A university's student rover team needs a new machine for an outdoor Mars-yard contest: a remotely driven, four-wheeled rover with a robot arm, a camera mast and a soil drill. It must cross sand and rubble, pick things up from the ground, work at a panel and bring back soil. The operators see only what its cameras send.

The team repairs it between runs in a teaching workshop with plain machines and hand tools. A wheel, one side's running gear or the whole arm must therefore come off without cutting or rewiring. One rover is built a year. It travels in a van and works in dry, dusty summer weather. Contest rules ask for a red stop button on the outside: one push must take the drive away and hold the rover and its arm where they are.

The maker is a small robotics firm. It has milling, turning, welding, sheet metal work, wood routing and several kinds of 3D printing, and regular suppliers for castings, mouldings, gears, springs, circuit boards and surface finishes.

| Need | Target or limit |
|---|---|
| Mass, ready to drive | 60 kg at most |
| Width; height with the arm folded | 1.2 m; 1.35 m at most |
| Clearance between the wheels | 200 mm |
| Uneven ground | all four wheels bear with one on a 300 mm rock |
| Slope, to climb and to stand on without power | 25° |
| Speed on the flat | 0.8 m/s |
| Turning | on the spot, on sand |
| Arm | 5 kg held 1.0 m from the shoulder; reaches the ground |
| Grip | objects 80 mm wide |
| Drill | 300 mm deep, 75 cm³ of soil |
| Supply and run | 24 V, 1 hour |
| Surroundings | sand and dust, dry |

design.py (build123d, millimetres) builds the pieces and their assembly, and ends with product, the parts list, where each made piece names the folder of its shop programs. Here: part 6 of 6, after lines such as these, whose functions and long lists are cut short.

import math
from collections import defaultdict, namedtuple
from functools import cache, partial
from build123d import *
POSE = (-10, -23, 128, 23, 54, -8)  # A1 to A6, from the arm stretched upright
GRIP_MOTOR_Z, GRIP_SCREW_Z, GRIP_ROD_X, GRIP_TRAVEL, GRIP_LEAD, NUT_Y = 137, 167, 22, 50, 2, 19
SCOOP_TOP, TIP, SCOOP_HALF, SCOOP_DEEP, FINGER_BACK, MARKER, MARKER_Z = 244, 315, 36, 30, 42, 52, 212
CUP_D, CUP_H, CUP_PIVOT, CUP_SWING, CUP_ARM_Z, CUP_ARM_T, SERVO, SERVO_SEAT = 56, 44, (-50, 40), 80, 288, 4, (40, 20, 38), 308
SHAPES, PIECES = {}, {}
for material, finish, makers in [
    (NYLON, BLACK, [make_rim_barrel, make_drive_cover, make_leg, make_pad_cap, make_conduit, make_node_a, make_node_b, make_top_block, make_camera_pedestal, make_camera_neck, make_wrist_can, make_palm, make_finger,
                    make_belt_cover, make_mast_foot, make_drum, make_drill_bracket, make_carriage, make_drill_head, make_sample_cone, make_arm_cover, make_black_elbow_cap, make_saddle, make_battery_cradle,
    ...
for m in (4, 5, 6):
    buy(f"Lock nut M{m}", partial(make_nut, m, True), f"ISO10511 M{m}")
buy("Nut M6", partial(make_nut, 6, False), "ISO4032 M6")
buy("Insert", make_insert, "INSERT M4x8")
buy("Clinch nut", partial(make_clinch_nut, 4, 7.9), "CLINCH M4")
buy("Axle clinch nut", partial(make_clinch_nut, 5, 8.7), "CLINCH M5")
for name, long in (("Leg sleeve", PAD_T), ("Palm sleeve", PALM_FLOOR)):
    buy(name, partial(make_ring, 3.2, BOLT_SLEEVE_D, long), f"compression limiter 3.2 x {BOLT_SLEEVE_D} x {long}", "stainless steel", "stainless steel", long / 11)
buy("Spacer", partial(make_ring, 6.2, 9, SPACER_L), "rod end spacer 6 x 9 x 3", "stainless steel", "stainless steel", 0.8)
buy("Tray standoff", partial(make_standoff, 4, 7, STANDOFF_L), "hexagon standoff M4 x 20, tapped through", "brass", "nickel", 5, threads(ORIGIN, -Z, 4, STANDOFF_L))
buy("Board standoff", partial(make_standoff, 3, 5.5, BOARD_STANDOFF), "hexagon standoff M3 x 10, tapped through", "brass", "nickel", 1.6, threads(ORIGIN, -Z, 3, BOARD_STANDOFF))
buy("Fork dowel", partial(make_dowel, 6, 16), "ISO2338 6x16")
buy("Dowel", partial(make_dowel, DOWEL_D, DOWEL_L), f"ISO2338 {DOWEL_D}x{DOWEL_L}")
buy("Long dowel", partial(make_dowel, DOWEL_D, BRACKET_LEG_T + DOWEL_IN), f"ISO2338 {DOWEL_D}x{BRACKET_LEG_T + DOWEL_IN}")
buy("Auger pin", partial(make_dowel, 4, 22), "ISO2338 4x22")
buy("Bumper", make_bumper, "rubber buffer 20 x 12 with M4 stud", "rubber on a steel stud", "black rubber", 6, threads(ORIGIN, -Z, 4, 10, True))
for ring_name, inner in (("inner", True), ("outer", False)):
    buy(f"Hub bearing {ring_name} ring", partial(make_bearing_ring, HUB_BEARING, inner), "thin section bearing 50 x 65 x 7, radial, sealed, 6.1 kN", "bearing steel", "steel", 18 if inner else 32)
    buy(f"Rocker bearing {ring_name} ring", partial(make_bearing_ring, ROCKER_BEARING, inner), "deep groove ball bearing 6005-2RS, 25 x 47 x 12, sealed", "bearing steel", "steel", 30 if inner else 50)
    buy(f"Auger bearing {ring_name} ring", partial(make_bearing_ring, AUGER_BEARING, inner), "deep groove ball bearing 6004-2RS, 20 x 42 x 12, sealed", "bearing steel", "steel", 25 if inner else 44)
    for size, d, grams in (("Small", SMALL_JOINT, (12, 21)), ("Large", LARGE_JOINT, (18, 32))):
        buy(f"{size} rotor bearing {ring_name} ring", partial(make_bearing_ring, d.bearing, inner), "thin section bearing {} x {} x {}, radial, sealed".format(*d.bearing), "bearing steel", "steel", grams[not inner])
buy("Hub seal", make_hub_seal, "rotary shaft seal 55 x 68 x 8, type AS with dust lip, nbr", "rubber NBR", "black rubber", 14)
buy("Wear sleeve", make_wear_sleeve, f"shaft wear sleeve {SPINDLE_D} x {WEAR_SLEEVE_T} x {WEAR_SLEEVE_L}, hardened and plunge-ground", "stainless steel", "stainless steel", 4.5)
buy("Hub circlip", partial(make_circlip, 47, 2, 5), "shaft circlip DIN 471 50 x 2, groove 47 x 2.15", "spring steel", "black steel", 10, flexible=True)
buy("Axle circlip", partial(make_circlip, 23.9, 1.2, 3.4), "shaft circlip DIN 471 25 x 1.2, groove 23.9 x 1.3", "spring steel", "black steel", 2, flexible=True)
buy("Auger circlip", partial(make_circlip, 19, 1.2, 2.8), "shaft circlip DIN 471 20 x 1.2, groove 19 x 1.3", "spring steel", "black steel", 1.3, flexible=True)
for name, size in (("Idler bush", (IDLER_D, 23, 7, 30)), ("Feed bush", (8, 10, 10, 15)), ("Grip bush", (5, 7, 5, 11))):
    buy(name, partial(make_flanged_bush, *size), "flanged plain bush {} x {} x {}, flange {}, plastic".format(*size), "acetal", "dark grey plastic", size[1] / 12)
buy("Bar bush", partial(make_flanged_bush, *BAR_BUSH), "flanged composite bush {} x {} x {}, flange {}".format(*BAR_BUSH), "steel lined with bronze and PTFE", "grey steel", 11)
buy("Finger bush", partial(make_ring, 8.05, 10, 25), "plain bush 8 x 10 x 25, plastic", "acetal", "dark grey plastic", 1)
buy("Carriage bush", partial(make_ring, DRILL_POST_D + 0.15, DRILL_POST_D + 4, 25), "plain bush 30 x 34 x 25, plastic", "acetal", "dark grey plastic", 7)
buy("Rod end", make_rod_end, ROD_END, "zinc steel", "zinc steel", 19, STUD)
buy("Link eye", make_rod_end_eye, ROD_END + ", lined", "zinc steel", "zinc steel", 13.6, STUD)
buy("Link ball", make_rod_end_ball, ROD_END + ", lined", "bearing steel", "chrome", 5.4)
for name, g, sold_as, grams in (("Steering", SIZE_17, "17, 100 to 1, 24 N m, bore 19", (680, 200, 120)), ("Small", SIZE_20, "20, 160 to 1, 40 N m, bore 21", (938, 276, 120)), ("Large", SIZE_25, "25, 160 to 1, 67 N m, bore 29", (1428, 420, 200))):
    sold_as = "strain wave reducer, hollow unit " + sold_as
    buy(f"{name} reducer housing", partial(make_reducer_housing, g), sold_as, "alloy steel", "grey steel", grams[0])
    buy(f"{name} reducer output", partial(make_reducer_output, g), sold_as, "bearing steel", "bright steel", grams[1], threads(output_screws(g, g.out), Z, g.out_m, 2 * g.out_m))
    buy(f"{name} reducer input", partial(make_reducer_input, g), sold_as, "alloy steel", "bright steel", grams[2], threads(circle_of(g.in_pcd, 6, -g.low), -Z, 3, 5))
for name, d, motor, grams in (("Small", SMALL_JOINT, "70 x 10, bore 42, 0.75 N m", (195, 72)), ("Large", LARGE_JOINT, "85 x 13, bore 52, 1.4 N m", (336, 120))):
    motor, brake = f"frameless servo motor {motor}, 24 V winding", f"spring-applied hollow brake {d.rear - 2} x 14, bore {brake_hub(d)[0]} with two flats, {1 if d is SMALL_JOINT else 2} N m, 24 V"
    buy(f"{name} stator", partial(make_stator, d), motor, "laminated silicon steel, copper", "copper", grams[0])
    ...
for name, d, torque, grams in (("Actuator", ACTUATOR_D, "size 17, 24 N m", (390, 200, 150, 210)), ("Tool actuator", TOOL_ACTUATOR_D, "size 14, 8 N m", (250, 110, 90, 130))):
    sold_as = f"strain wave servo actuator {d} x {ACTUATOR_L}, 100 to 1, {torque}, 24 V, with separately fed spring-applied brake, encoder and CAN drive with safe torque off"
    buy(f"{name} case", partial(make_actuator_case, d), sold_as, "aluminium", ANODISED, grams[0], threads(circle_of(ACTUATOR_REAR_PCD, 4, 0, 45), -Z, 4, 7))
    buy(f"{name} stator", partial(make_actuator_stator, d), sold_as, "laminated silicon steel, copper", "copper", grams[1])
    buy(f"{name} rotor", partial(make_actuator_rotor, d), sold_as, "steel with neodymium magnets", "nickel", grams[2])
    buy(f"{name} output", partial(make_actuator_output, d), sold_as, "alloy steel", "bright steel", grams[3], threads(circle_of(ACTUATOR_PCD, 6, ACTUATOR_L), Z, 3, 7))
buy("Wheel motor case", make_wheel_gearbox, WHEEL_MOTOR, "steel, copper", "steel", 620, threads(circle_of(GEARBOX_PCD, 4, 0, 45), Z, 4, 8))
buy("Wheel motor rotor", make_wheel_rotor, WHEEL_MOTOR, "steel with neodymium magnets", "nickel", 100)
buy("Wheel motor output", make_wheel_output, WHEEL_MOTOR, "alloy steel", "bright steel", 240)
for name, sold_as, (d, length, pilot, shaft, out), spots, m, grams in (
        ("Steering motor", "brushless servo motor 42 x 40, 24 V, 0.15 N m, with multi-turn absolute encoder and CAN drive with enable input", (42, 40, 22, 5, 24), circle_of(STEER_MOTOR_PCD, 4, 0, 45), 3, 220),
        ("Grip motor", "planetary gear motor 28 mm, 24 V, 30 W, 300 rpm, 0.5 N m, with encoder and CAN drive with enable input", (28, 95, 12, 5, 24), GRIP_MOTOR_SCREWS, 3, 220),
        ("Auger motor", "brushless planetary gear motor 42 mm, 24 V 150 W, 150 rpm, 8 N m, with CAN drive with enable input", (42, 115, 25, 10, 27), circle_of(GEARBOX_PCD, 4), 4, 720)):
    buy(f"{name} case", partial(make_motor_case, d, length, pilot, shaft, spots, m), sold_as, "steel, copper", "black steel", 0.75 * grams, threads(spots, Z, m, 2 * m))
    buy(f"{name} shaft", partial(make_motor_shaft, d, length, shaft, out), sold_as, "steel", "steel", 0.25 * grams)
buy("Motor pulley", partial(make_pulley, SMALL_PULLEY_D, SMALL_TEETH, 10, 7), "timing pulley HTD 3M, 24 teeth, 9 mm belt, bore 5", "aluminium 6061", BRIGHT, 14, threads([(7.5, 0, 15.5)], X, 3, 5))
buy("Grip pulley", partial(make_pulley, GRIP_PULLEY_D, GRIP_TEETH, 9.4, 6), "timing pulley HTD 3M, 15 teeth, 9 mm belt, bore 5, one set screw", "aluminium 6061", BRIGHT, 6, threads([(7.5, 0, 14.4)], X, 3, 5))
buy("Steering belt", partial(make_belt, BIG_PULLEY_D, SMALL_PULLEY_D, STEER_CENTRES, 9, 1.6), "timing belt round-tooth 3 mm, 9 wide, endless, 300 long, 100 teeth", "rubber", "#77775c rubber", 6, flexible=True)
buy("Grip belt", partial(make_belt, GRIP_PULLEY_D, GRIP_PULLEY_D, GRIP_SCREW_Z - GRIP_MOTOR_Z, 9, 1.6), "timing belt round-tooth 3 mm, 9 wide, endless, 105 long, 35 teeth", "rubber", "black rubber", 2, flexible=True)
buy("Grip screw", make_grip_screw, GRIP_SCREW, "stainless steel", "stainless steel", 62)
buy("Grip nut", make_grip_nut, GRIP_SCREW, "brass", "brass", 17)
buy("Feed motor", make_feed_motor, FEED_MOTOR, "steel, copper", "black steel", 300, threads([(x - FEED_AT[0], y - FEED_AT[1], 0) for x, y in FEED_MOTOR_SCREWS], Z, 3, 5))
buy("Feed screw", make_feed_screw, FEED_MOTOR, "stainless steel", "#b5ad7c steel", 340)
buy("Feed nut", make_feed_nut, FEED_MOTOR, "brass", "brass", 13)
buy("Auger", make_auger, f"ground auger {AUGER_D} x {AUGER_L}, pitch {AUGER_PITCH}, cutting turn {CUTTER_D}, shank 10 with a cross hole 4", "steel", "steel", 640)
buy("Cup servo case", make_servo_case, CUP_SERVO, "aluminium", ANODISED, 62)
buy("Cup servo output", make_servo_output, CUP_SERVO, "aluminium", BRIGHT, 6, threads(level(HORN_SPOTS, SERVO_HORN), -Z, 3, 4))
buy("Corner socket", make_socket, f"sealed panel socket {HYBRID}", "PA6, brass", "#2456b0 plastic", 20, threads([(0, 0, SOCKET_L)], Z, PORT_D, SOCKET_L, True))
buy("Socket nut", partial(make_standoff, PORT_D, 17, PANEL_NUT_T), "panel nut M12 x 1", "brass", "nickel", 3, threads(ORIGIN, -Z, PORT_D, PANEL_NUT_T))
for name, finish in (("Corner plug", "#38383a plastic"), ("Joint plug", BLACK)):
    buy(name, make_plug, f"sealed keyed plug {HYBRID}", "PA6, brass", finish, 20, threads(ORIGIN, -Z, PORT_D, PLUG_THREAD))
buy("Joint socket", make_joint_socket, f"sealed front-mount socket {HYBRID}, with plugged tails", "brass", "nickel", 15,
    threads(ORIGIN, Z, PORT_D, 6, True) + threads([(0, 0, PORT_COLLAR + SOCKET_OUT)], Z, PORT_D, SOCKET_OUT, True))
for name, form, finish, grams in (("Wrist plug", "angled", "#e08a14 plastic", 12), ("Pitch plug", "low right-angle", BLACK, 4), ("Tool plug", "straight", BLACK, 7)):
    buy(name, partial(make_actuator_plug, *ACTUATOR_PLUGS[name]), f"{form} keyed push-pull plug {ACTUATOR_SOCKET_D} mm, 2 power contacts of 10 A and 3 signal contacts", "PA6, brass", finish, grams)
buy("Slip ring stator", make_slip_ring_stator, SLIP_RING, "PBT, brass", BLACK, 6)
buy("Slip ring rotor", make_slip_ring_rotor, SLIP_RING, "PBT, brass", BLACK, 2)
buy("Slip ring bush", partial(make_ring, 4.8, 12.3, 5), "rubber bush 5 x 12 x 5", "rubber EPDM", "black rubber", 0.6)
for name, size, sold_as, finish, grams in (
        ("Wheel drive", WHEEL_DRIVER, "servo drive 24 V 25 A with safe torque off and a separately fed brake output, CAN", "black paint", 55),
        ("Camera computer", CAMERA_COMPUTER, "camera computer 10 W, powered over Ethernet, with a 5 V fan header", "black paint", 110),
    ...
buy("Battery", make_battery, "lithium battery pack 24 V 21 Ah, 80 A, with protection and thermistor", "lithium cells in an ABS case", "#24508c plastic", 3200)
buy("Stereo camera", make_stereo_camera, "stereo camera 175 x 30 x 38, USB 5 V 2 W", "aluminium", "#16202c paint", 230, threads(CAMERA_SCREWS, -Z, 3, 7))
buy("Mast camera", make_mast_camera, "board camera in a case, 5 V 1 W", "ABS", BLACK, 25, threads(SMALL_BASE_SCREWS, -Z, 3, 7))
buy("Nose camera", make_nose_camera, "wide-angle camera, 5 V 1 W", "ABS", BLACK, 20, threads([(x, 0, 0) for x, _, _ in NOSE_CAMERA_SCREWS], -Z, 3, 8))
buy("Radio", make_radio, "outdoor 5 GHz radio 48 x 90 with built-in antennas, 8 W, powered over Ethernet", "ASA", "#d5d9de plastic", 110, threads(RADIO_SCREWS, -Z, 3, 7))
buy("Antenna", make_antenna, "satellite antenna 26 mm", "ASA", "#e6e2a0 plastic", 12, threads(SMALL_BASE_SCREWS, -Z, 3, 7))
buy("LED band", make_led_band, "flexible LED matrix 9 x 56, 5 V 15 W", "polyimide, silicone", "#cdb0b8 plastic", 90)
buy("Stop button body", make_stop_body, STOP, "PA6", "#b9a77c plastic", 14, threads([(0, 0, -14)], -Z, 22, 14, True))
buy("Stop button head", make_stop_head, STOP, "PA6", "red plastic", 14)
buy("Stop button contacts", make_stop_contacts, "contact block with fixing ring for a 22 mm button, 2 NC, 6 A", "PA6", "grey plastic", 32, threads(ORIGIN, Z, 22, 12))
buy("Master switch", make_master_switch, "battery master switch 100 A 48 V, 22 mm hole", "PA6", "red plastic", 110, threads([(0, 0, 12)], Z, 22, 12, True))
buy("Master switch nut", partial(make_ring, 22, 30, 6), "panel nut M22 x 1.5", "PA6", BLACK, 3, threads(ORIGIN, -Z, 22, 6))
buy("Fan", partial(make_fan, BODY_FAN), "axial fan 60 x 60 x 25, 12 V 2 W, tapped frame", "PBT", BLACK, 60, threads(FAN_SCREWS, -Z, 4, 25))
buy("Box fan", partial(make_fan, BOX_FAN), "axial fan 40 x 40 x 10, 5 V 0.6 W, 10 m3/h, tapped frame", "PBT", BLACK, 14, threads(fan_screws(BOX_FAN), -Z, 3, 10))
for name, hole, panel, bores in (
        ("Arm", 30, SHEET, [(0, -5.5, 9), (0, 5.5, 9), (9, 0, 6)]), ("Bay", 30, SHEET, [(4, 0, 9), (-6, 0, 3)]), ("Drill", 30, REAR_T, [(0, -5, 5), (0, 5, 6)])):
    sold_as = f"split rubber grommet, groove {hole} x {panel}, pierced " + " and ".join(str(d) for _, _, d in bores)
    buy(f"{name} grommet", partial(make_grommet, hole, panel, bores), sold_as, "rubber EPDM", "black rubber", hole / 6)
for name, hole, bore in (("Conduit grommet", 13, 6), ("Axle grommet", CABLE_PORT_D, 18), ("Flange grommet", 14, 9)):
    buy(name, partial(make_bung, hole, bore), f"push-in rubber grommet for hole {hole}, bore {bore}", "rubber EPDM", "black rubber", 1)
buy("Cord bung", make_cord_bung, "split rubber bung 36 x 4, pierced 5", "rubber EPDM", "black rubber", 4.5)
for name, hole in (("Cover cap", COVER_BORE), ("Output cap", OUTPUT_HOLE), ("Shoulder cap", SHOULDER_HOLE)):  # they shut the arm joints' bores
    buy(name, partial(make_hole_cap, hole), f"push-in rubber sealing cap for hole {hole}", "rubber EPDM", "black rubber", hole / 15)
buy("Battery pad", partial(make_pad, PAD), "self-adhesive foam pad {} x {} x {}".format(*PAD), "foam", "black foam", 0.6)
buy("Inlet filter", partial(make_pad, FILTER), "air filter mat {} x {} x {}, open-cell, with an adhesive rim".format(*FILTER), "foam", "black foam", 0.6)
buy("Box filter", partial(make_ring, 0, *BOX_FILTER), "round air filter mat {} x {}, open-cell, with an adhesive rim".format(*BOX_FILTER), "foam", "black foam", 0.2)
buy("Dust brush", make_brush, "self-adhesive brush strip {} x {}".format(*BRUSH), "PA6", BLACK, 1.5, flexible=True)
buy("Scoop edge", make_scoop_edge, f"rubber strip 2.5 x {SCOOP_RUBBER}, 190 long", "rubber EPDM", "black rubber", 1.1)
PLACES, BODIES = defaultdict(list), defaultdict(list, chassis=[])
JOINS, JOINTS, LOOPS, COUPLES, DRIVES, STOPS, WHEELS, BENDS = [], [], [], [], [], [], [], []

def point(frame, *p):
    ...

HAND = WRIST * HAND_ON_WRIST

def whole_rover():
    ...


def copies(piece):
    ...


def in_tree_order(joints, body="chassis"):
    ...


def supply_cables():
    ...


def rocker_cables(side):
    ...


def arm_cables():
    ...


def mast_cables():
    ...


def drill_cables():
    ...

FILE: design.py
# Rails and what they feed. Every cable has its own fuse, its own keyed XT30 for the power and its own keyed PH plug for the bus and the release line on the board, and a keyed plug at its drive:
#   Battery, 24 V, 80 A at most: main fuse 60 A, master switch, then the board's logic rail and the contactor.
#   Logic rail, 24 V: 7.5 A fuse to the 12 V converter (1 mm2), 5 A fuse to the 5 V converter (0.5 mm2), 3 A fuse to the stop circuit.
#   Stop circuit: the button on the left rocker (grey lead of 4 x 0.5 mm2, left axle) has two NC contacts. The first feeds the contactor's coil, which holds the motor rail.
#   Release line, 24 V, 2 A, behind the second contact: a core in every drive's jacket. It feeds each drive's safe torque off or enable input, the ten spring brakes of the wheels and of A1 to A6, and the computer's input.
#     The button so takes the torque away and closes the brakes even while the wheels, running downhill, keep the motor rail up.
#   Motor rail, 24 V, behind the contactor, with a suppressor diode for what the motors feed back as it opens; its copper is sized for 38 A, and 60 A at peak:
#     four wheels, 15 A fuse and 1.5 mm2 each: a blue cable by plug, conduit and leg to the servo drive, which feeds the motor, switches the brake and reads the encoder. It draws 12 A at most, so the peak torque comes at low speed.
#     four steering motors, 4 A fuse and 0.35 mm2 each: a black cable by its plug to the motor's own drive and encoder.
#     A1, A2, A3, 10 A fuse and 1.5 mm2 each: a cable to the joint's socket, and its tails to the round drive, which feeds the motor, switches the brake and reads the encoder ring.
#     wrist, 7.5 A fuse and 0.75 mm2 to its end: a lead of its own beside A2's, round the elbow to A4 (orange plug), by a spiral cord through the forearm to A5, by two loops (power, bus and release) to A6,
#       and by the slip ring in its bore (4 + 4 ways for the power, 3 for bus and release) to the grip motor.
#     drill feed, 5 A fuse and 0.75 mm2, and on from its drive to the cup's servo in 0.5 mm2; auger, 15 A fuse and 1.5 mm2, with a hanging loop.
#   12 V, 10 A: computer, fan, and the PoE switch, which feeds the radio (mast tube) and the camera computer (right axle) over their network cables. The camera computer feeds the fan in its box.
#   5 V, 10 A: a yellow lead up the mast to the receiver, which drives the LED band, reads mast camera and antenna, and hangs on the radio's second port. Stereo camera, nose camera and inertial unit hang on USB.
#     Both of the mast's leads are unplugged on the tray before the deck lid comes off.
#   CAN, 500 kbit/s: two lines without stubs. Each jacket takes the pair out to its drive and back, and the board leads it on to the next.
#     The chassis line has 120 ohm on the board at both ends; the arm's line has 120 ohm on the board and ends in the grip motor's drive.
#   Mean draw on a run: wheels 110 W, brakes and the other drives 60 W, logic 80 W. That is 10.5 A, or 1.6 hours on 80% of the pack.
def cables():
    return supply_cables() + rocker_cables(1) + rocker_cables(-1) + arm_cables() + mast_cables() + drill_cables()


if __name__ == "__main__":
    order = whole_rover().steps
    assembly = Compound(children=[
        *copies("Rim barrel"),  # Rim barrel
        *copies("Drive cover"),  # Drive cover
        *copies("Leg"),  # Leg
        *copies("Pad cap"),  # Pad cap
        *copies("Conduit"),  # Conduit
        *copies("Node a"),  # Node a
        *copies("Node b"),  # Node b
        *copies("Top block"),  # Top block
        *copies("Camera pedestal"),  # Camera pedestal
        *copies("Camera neck"),  # Camera neck
        *copies("Wrist can"),  # Wrist can
        *copies("Palm"),  # Palm
        *copies("Finger"),  # Finger
        *copies("Belt cover"),  # Belt cover
        *copies("Mast foot"),  # Mast foot
        *copies("Drum"),  # Drum
        *copies("Drill bracket"),  # Drill bracket
        *copies("Carriage"),  # Carriage
        *copies("Drill head"),  # Drill head
        *copies("Sample cone"),  # Sample cone
        *copies("Arm cover"),  # Arm cover
        *copies("Black elbow cap"),  # Black elbow cap
        *copies("Saddle"),  # Saddle
        *copies("Battery cradle"),  # Battery cradle
        *copies("Nose corner"),  # Nose corner
        *copies("Cup arm"),  # Cup arm
        *copies("Arm web"),  # Arm web
        *copies("Steering pulley"),  # Steering pulley
        *copies("Stay clip"),  # Stay clip
        *copies("Tyre half a"),  # Tyre half a
        *copies("Tyre half b"),  # Tyre half b
        *copies("Side edging"),  # Side edging
        *copies("Front edging"),  # Front edging
        *copies("Seam strip"),  # Seam strip
        *copies("Drum lid"),  # Drum lid
        *copies("Cable clip"),  # Cable clip
        *copies("Scoop"),  # Scoop
        *copies("Cone collar"),  # Cone collar
        *copies("Green box"),  # Green box
        *copies("Marker plate"),  # Marker plate
        *copies("White elbow cap"),  # White elbow cap
        *copies("Sample cup"),  # Sample cup
        *copies("Spindle"),  # Spindle
        *copies("Steering housing a"),  # Steering housing a
        *copies("Steering housing b"),  # Steering housing b
        *copies("Steering lid a"),  # Steering lid a
        *copies("Steering lid b"),  # Steering lid b
        *copies("Post"),  # Post
        *copies("Inner rocker plate"),  # Inner rocker plate
        *copies("Outer rocker plate"),  # Outer rocker plate
        *copies("Short sleeve"),  # Short sleeve
        *copies("Long sleeve"),  # Long sleeve
        *copies("Differential bar"),  # Differential bar
        *copies("Rear rail"),  # Rear rail
        *copies("Floor rail"),  # Floor rail
        *copies("Cross tube"),  # Cross tube
        *copies("Port sleeve"),  # Port sleeve
        *copies("Corner post"),  # Corner post
        *copies("Arm deck"),  # Arm deck
        *copies("Nose column"),  # Nose column
        *copies("Small rotor shaft"),  # Small rotor shaft
        *copies("Large rotor shaft"),  # Large rotor shaft

        *copies("Turret base"),  # Turret base
        *copies("Drive fork"),  # Drive fork
        *copies("Idler fork"),  # Idler fork
        *copies("Drill sleeve"),  # Drill sleeve
        *copies("Leg ring"),  # Leg ring
        *copies("Palm ring"),  # Palm ring
        *copies("Outer disc"),  # Outer disc
        *copies("Inner disc"),  # Inner disc
        *copies("Wheel hub"),  # Wheel hub
        *copies("Stay rod"),  # Stay rod
        *copies("Rocker hub"),  # Rocker hub
        *copies("Rocker tube"),  # Rocker tube
        *copies("Strut tube"),  # Strut tube
        *copies("Tie tube"),  # Tie tube
        *copies("Link tube"),  # Link tube
        *copies("Small joint housing"),  # Small joint housing
        *copies("Large joint housing"),  # Large joint housing
        *copies("Small joint cover"),  # Small joint cover
        *copies("Large joint cover"),  # Large joint cover
        *copies("Drive cheek"),  # Drive cheek
        *copies("Idler cheek"),  # Idler cheek
        *copies("Drive yoke"),  # Drive yoke
        *copies("Idler yoke"),  # Idler yoke
        *copies("Cross plate"),  # Cross plate
        *copies("Slide end"),  # Slide end
        *copies("Forearm tube"),  # Forearm tube
        *copies("Mast tube"),  # Mast tube
        *copies("Drill post"),  # Drill post
        *copies("Stop frame"),  # Stop frame
        *copies("Slotted plate"),  # Slotted plate
        *copies("Ferrule"),  # Ferrule
        *copies("Tube flange"),  # Tube flange
        *copies("Wrist flange"),  # Wrist flange
        *copies("Stub axle"),  # Stub axle
        *copies("Drive flange"),  # Drive flange
        *copies("Link stud"),  # Link stud
        *copies("Bar pivot"),  # Bar pivot
        *copies("Auger coupling"),  # Auger coupling
        *copies("Tub"),  # Tub
        *copies("Rear wall"),  # Rear wall
        *copies("Deck lid"),  # Deck lid
        *copies("Battery hatch"),  # Battery hatch
        *copies("Nose"),  # Nose
        *copies("Nose clamp"),  # Nose clamp
        *copies("Nose floor"),  # Nose floor
        *copies("Front wall"),  # Front wall
        *copies("Bay lining"),  # Bay lining
        *copies("Electronics tray"),  # Electronics tray
        *copies("Battery strap"),  # Battery strap
        *copies("Forearm bracket"),  # Forearm bracket
        *copies("Tool bracket"),  # Tool bracket
        *copies("Lid lap"),  # Lid lap
        *copies("Can plate"),  # Can plate
        *copies("Guide rod"),  # Guide rod
        *copies("Power board"),  # Power board
        *copies("Lock nut M4"),  # Lock nut M4
        *copies("Lock nut M5"),  # Lock nut M5
        *copies("Lock nut M6"),  # Lock nut M6
        *copies("Nut M6"),  # Nut M6
        *copies("Insert"),  # Insert
        *copies("Clinch nut"),  # Clinch nut
        *copies("Axle clinch nut"),  # Axle clinch nut
        *copies("Leg sleeve"),  # Leg sleeve
        *copies("Palm sleeve"),  # Palm sleeve
        *copies("Spacer"),  # Spacer
        *copies("Tray standoff"),  # Tray standoff
        *copies("Board standoff"),  # Board standoff
        *copies("Fork dowel"),  # Fork dowel
        *copies("Dowel"),  # Dowel
        *copies("Long dowel"),  # Long dowel
        *copies("Auger pin"),  # Auger pin
        *copies("Bumper"),  # Bumper
        *copies("Hub bearing inner ring"),  # Hub bearing inner ring
        *copies("Rocker bearing inner ring"),  # Rocker bearing inner ring
        *copies("Auger bearing inner ring"),  # Auger bearing inner ring
        *copies("Small rotor bearing inner ring"),  # Small rotor bearing inner ring
        *copies("Large rotor bearing inner ring"),  # Large rotor bearing inner ring
        *copies("Hub bearing outer ring"),  # Hub bearing outer ring
        *copies("Rocker bearing outer ring"),  # Rocker bearing outer ring
        *copies("Auger bearing outer ring"),  # Auger bearing outer ring
        *copies("Small rotor bearing outer ring"),  # Small rotor bearing outer ring
        *copies("Large rotor bearing outer ring"),  # Large rotor bearing outer ring
        *copies("Hub seal"),  # Hub seal
        *copies("Wear sleeve"),  # Wear sleeve
        *copies("Hub circlip"),  # Hub circlip
        *copies("Axle circlip"),  # Axle circlip
        *copies("Auger circlip"),  # Auger circlip
        *copies("Idler bush"),  # Idler bush
        *copies("Feed bush"),  # Feed bush
        *copies("Grip bush"),  # Grip bush
        *copies("Bar bush"),  # Bar bush
        *copies("Finger bush"),  # Finger bush
        *copies("Carriage bush"),  # Carriage bush
        *copies("Rod end"),  # Rod end
        *copies("Link eye"),  # Link eye
        *copies("Link ball"),  # Link ball
        *copies("Steering reducer housing"),  # Steering reducer housing
        *copies("Steering reducer output"),  # Steering reducer output
        *copies("Steering reducer input"),  # Steering reducer input
        *copies("Small reducer housing"),  # Small reducer housing
        *copies("Small reducer output"),  # Small reducer output
        *copies("Small reducer input"),  # Small reducer input
        *copies("Large reducer housing"),  # Large reducer housing
        *copies("Large reducer output"),  # Large reducer output
        *copies("Large reducer input"),  # Large reducer input
        *copies("Small stator"),  # Small stator
        *copies("Small rotor"),  # Small rotor
        *copies("Small brake body"),  # Small brake body
        *copies("Small brake disc"),  # Small brake disc
        *copies("Small encoder ring"),  # Small encoder ring
        *copies("Small joint drive"),  # Small joint drive
        *copies("Large stator"),  # Large stator
        *copies("Large rotor"),  # Large rotor
        *copies("Large brake body"),  # Large brake body
        *copies("Large brake disc"),  # Large brake disc
        *copies("Large encoder ring"),  # Large encoder ring
        *copies("Large joint drive"),  # Large joint drive
        *copies("Actuator case"),  # Actuator case
        *copies("Actuator stator"),  # Actuator stator
        *copies("Actuator rotor"),  # Actuator rotor
        *copies("Actuator output"),  # Actuator output
        *copies("Tool actuator case"),  # Tool actuator case
        *copies("Tool actuator stator"),  # Tool actuator stator
        *copies("Tool actuator rotor"),  # Tool actuator rotor
        *copies("Tool actuator output"),  # Tool actuator output
        *copies("Wheel motor case"),  # Wheel motor case
        *copies("Wheel motor rotor"),  # Wheel motor rotor
        *copies("Wheel motor output"),  # Wheel motor output
        *copies("Steering motor case"),  # Steering motor case
        *copies("Steering motor shaft"),  # Steering motor shaft
        *copies("Grip motor case"),  # Grip motor case
        *copies("Grip motor shaft"),  # Grip motor shaft
        *copies("Auger motor case"),  # Auger motor case
        *copies("Auger motor shaft"),  # Auger motor shaft
        *copies("Motor pulley"),  # Motor pulley
        *copies("Grip pulley"),  # Grip pulley
        *copies("Steering belt"),  # Steering belt
        *copies("Grip belt"),  # Grip belt
        *copies("Grip screw"),  # Grip screw
        *copies("Grip nut"),  # Grip nut
        *copies("Feed motor"),  # Feed motor
        *copies("Feed screw"),  # Feed screw
        *copies("Feed nut"),  # Feed nut
        *copies("Auger"),  # Auger
        *copies("Cup servo case"),  # Cup servo case
        *copies("Cup servo output"),  # Cup servo output
        *copies("Corner socket"),  # Corner socket
        *copies("Socket nut"),  # Socket nut
        *copies("Corner plug"),  # Corner plug
        *copies("Joint plug"),  # Joint plug
        *copies("Wrist plug"),  # Wrist plug
        *copies("Pitch plug"),  # Pitch plug
        *copies("Tool plug"),  # Tool plug
        *copies("Slip ring stator"),  # Slip ring stator
        *copies("Slip ring rotor"),  # Slip ring rotor
        *copies("Slip ring bush"),  # Slip ring bush
        *copies("Joint socket"),  # Joint socket
        *copies("Wheel drive"),  # Wheel drive
        *copies("Camera computer"),  # Camera computer
        *copies("Receiver"),  # Receiver
        *copies("Computer"),  # Computer
        *copies("Network switch"),  # Network switch
        *copies("Inertial unit"),  # Inertial unit
        *copies("Converter 12 V"),  # Converter 12 V
        *copies("Converter 5 V"),  # Converter 5 V
        *copies("Contactor"),  # Contactor
        *copies("Main fuse"),  # Main fuse
        *copies("Battery"),  # Battery
        *copies("Stereo camera"),  # Stereo camera
        *copies("Mast camera"),  # Mast camera
        *copies("Nose camera"),  # Nose camera
        *copies("Radio"),  # Radio
        *copies("Antenna"),  # Antenna
        *copies("LED band"),  # LED band
        *copies("Stop button body"),  # Stop button body
        *copies("Stop button head"),  # Stop button head
        *copies("Stop button contacts"),  # Stop button contacts
        *copies("Master switch"),  # Master switch
        *copies("Master switch nut"),  # Master switch nut
        *copies("Fan"),  # Fan
        *copies("Box fan"),  # Box fan
        *copies("Arm grommet"),  # Arm grommet
        *copies("Bay grommet"),  # Bay grommet
        *copies("Drill grommet"),  # Drill grommet
        *copies("Conduit grommet"),  # Conduit grommet
        *copies("Axle grommet"),  # Axle grommet
        *copies("Flange grommet"),  # Flange grommet
        *copies("Cord bung"),  # Cord bung
        *copies("Cover cap"),  # Cover cap
        *copies("Output cap"),  # Output cap
        *copies("Shoulder cap"),  # Shoulder cap
        *copies("Battery pad"),  # Battery pad
        *copies("Inlet filter"),  # Inlet filter
        *copies("Box filter"),  # Box filter
        *copies("Dust brush"),  # Dust brush
        *copies("Scoop edge"),  # Scoop edge
        *copies("Button screw M3x6"),  # Button screw M3x6
        *copies("Button screw M3x8"),  # Button screw M3x8
        *copies("Button screw M3x10"),  # Button screw M3x10
        *copies("Button screw M3x12"),  # Button screw M3x12
        *copies("Button screw M3x16"),  # Button screw M3x16
        *copies("Button screw M4x6"),  # Button screw M4x6
        *copies("Button screw M4x8"),  # Button screw M4x8
        *copies("Button screw M4x10"),  # Button screw M4x10
        *copies("Button screw M4x12"),  # Button screw M4x12
        *copies("Button screw M4x14"),  # Button screw M4x14
        *copies("Button screw M4x16"),  # Button screw M4x16
        *copies("Button screw M5x12"),  # Button screw M5x12
        *copies("Button screw M5x16"),  # Button screw M5x16
        *copies("Button screw M6x12"),  # Button screw M6x12
        *copies("Button screw M6x20"),  # Button screw M6x20
        *copies("Button screw M6x55"),  # Button screw M6x55
        *copies("Cap screw M3x8"),  # Cap screw M3x8
        *copies("Cap screw M3x10"),  # Cap screw M3x10
        *copies("Cap screw M3x12"),  # Cap screw M3x12
        *copies("Cap screw M3x14"),  # Cap screw M3x14
        *copies("Cap screw M3x16"),  # Cap screw M3x16
        *copies("Cap screw M3x20"),  # Cap screw M3x20
        *copies("Cap screw M3x25"),  # Cap screw M3x25
        *copies("Cap screw M3x30"),  # Cap screw M3x30
        *copies("Cap screw M4x12"),  # Cap screw M4x12
        *copies("Cap screw M4x14"),  # Cap screw M4x14
        *copies("Cap screw M4x18"),  # Cap screw M4x18
        *copies("Cap screw M4x20"),  # Cap screw M4x20
        *copies("Cap screw M6x20"),  # Cap screw M6x20
        *copies("Cap screw M6x25"),  # Cap screw M6x25
        *copies("Cap screw M6x90"),  # Cap screw M6x90
        *copies("Cap screw M6x110"),  # Cap screw M6x110
        *copies("Set screw M3x5"),  # Set screw M3x5
        *copies("Tapping screw 2.9x9.5"),  # Tapping screw 2.9x9.5
        *copies("Tapping screw 2.9x13"),  # Tapping screw 2.9x13
        *copies("Tapping screw 2.9x16"),  # Tapping screw 2.9x16
        *copies("Tapping screw 2.9x32"),  # Tapping screw 2.9x32
    ])

    product = {
        "name": "Four-wheel student Mars rover with arm and drill",
        "yearly": 1,
        "pieces": PIECES,
        "bodies": dict(BODIES),
        "joins": JOINS,
        "joints": in_tree_order(JOINTS),
        "stops": STOPS,
        "bends": BENDS,
        "loops": LOOPS,
        "couples": COUPLES,
        "drives": DRIVES,
        "tools": [{"on": "Palm-1", "at": point(HAND, 0, 0, TIP - 35), "payload_kg": 5}],
        "rolls": {"along": [0, -1, 0], "wheels": WHEELS},
        "digs": ["Drill sleeve-1", "Auger-1"],
        "cables": cables(),
        "order": order,
        "show": [
            {"move": {"drill feed": 600, "auger": 1800}, "seconds": 1},
            {"move": {"drill feed": 0}, "seconds": 0.4},
            {"move": {"cup arm": -CUP_SWING}, "seconds": 0.3},
            {"move": {"auger": 720}, "seconds": 0.3},
            {"move": {"roll": 450}, "seconds": 0.9},
            {"move": {"left front steering": -44, "right front steering": 44, "left rear steering": 44, "right rear steering": -44}, "seconds": 0.6},
            {"move": {"A1": 25, "A2": 75, "A3": -40, "A4": -POSE[3], "A5": -15, "A6": 90, "front finger": GRIP_TRAVEL}, "seconds": 1.3},
            {"move": {"front finger": 10}, "seconds": 0.4},
            {"move": {"A1": -30, "A2": 20, "A3": -60, "A5": 20, "A6": 0}, "seconds": 1},
        ],
        "spec": {"grams": 55000, "volts": 24, "run_hours": 1},
    }
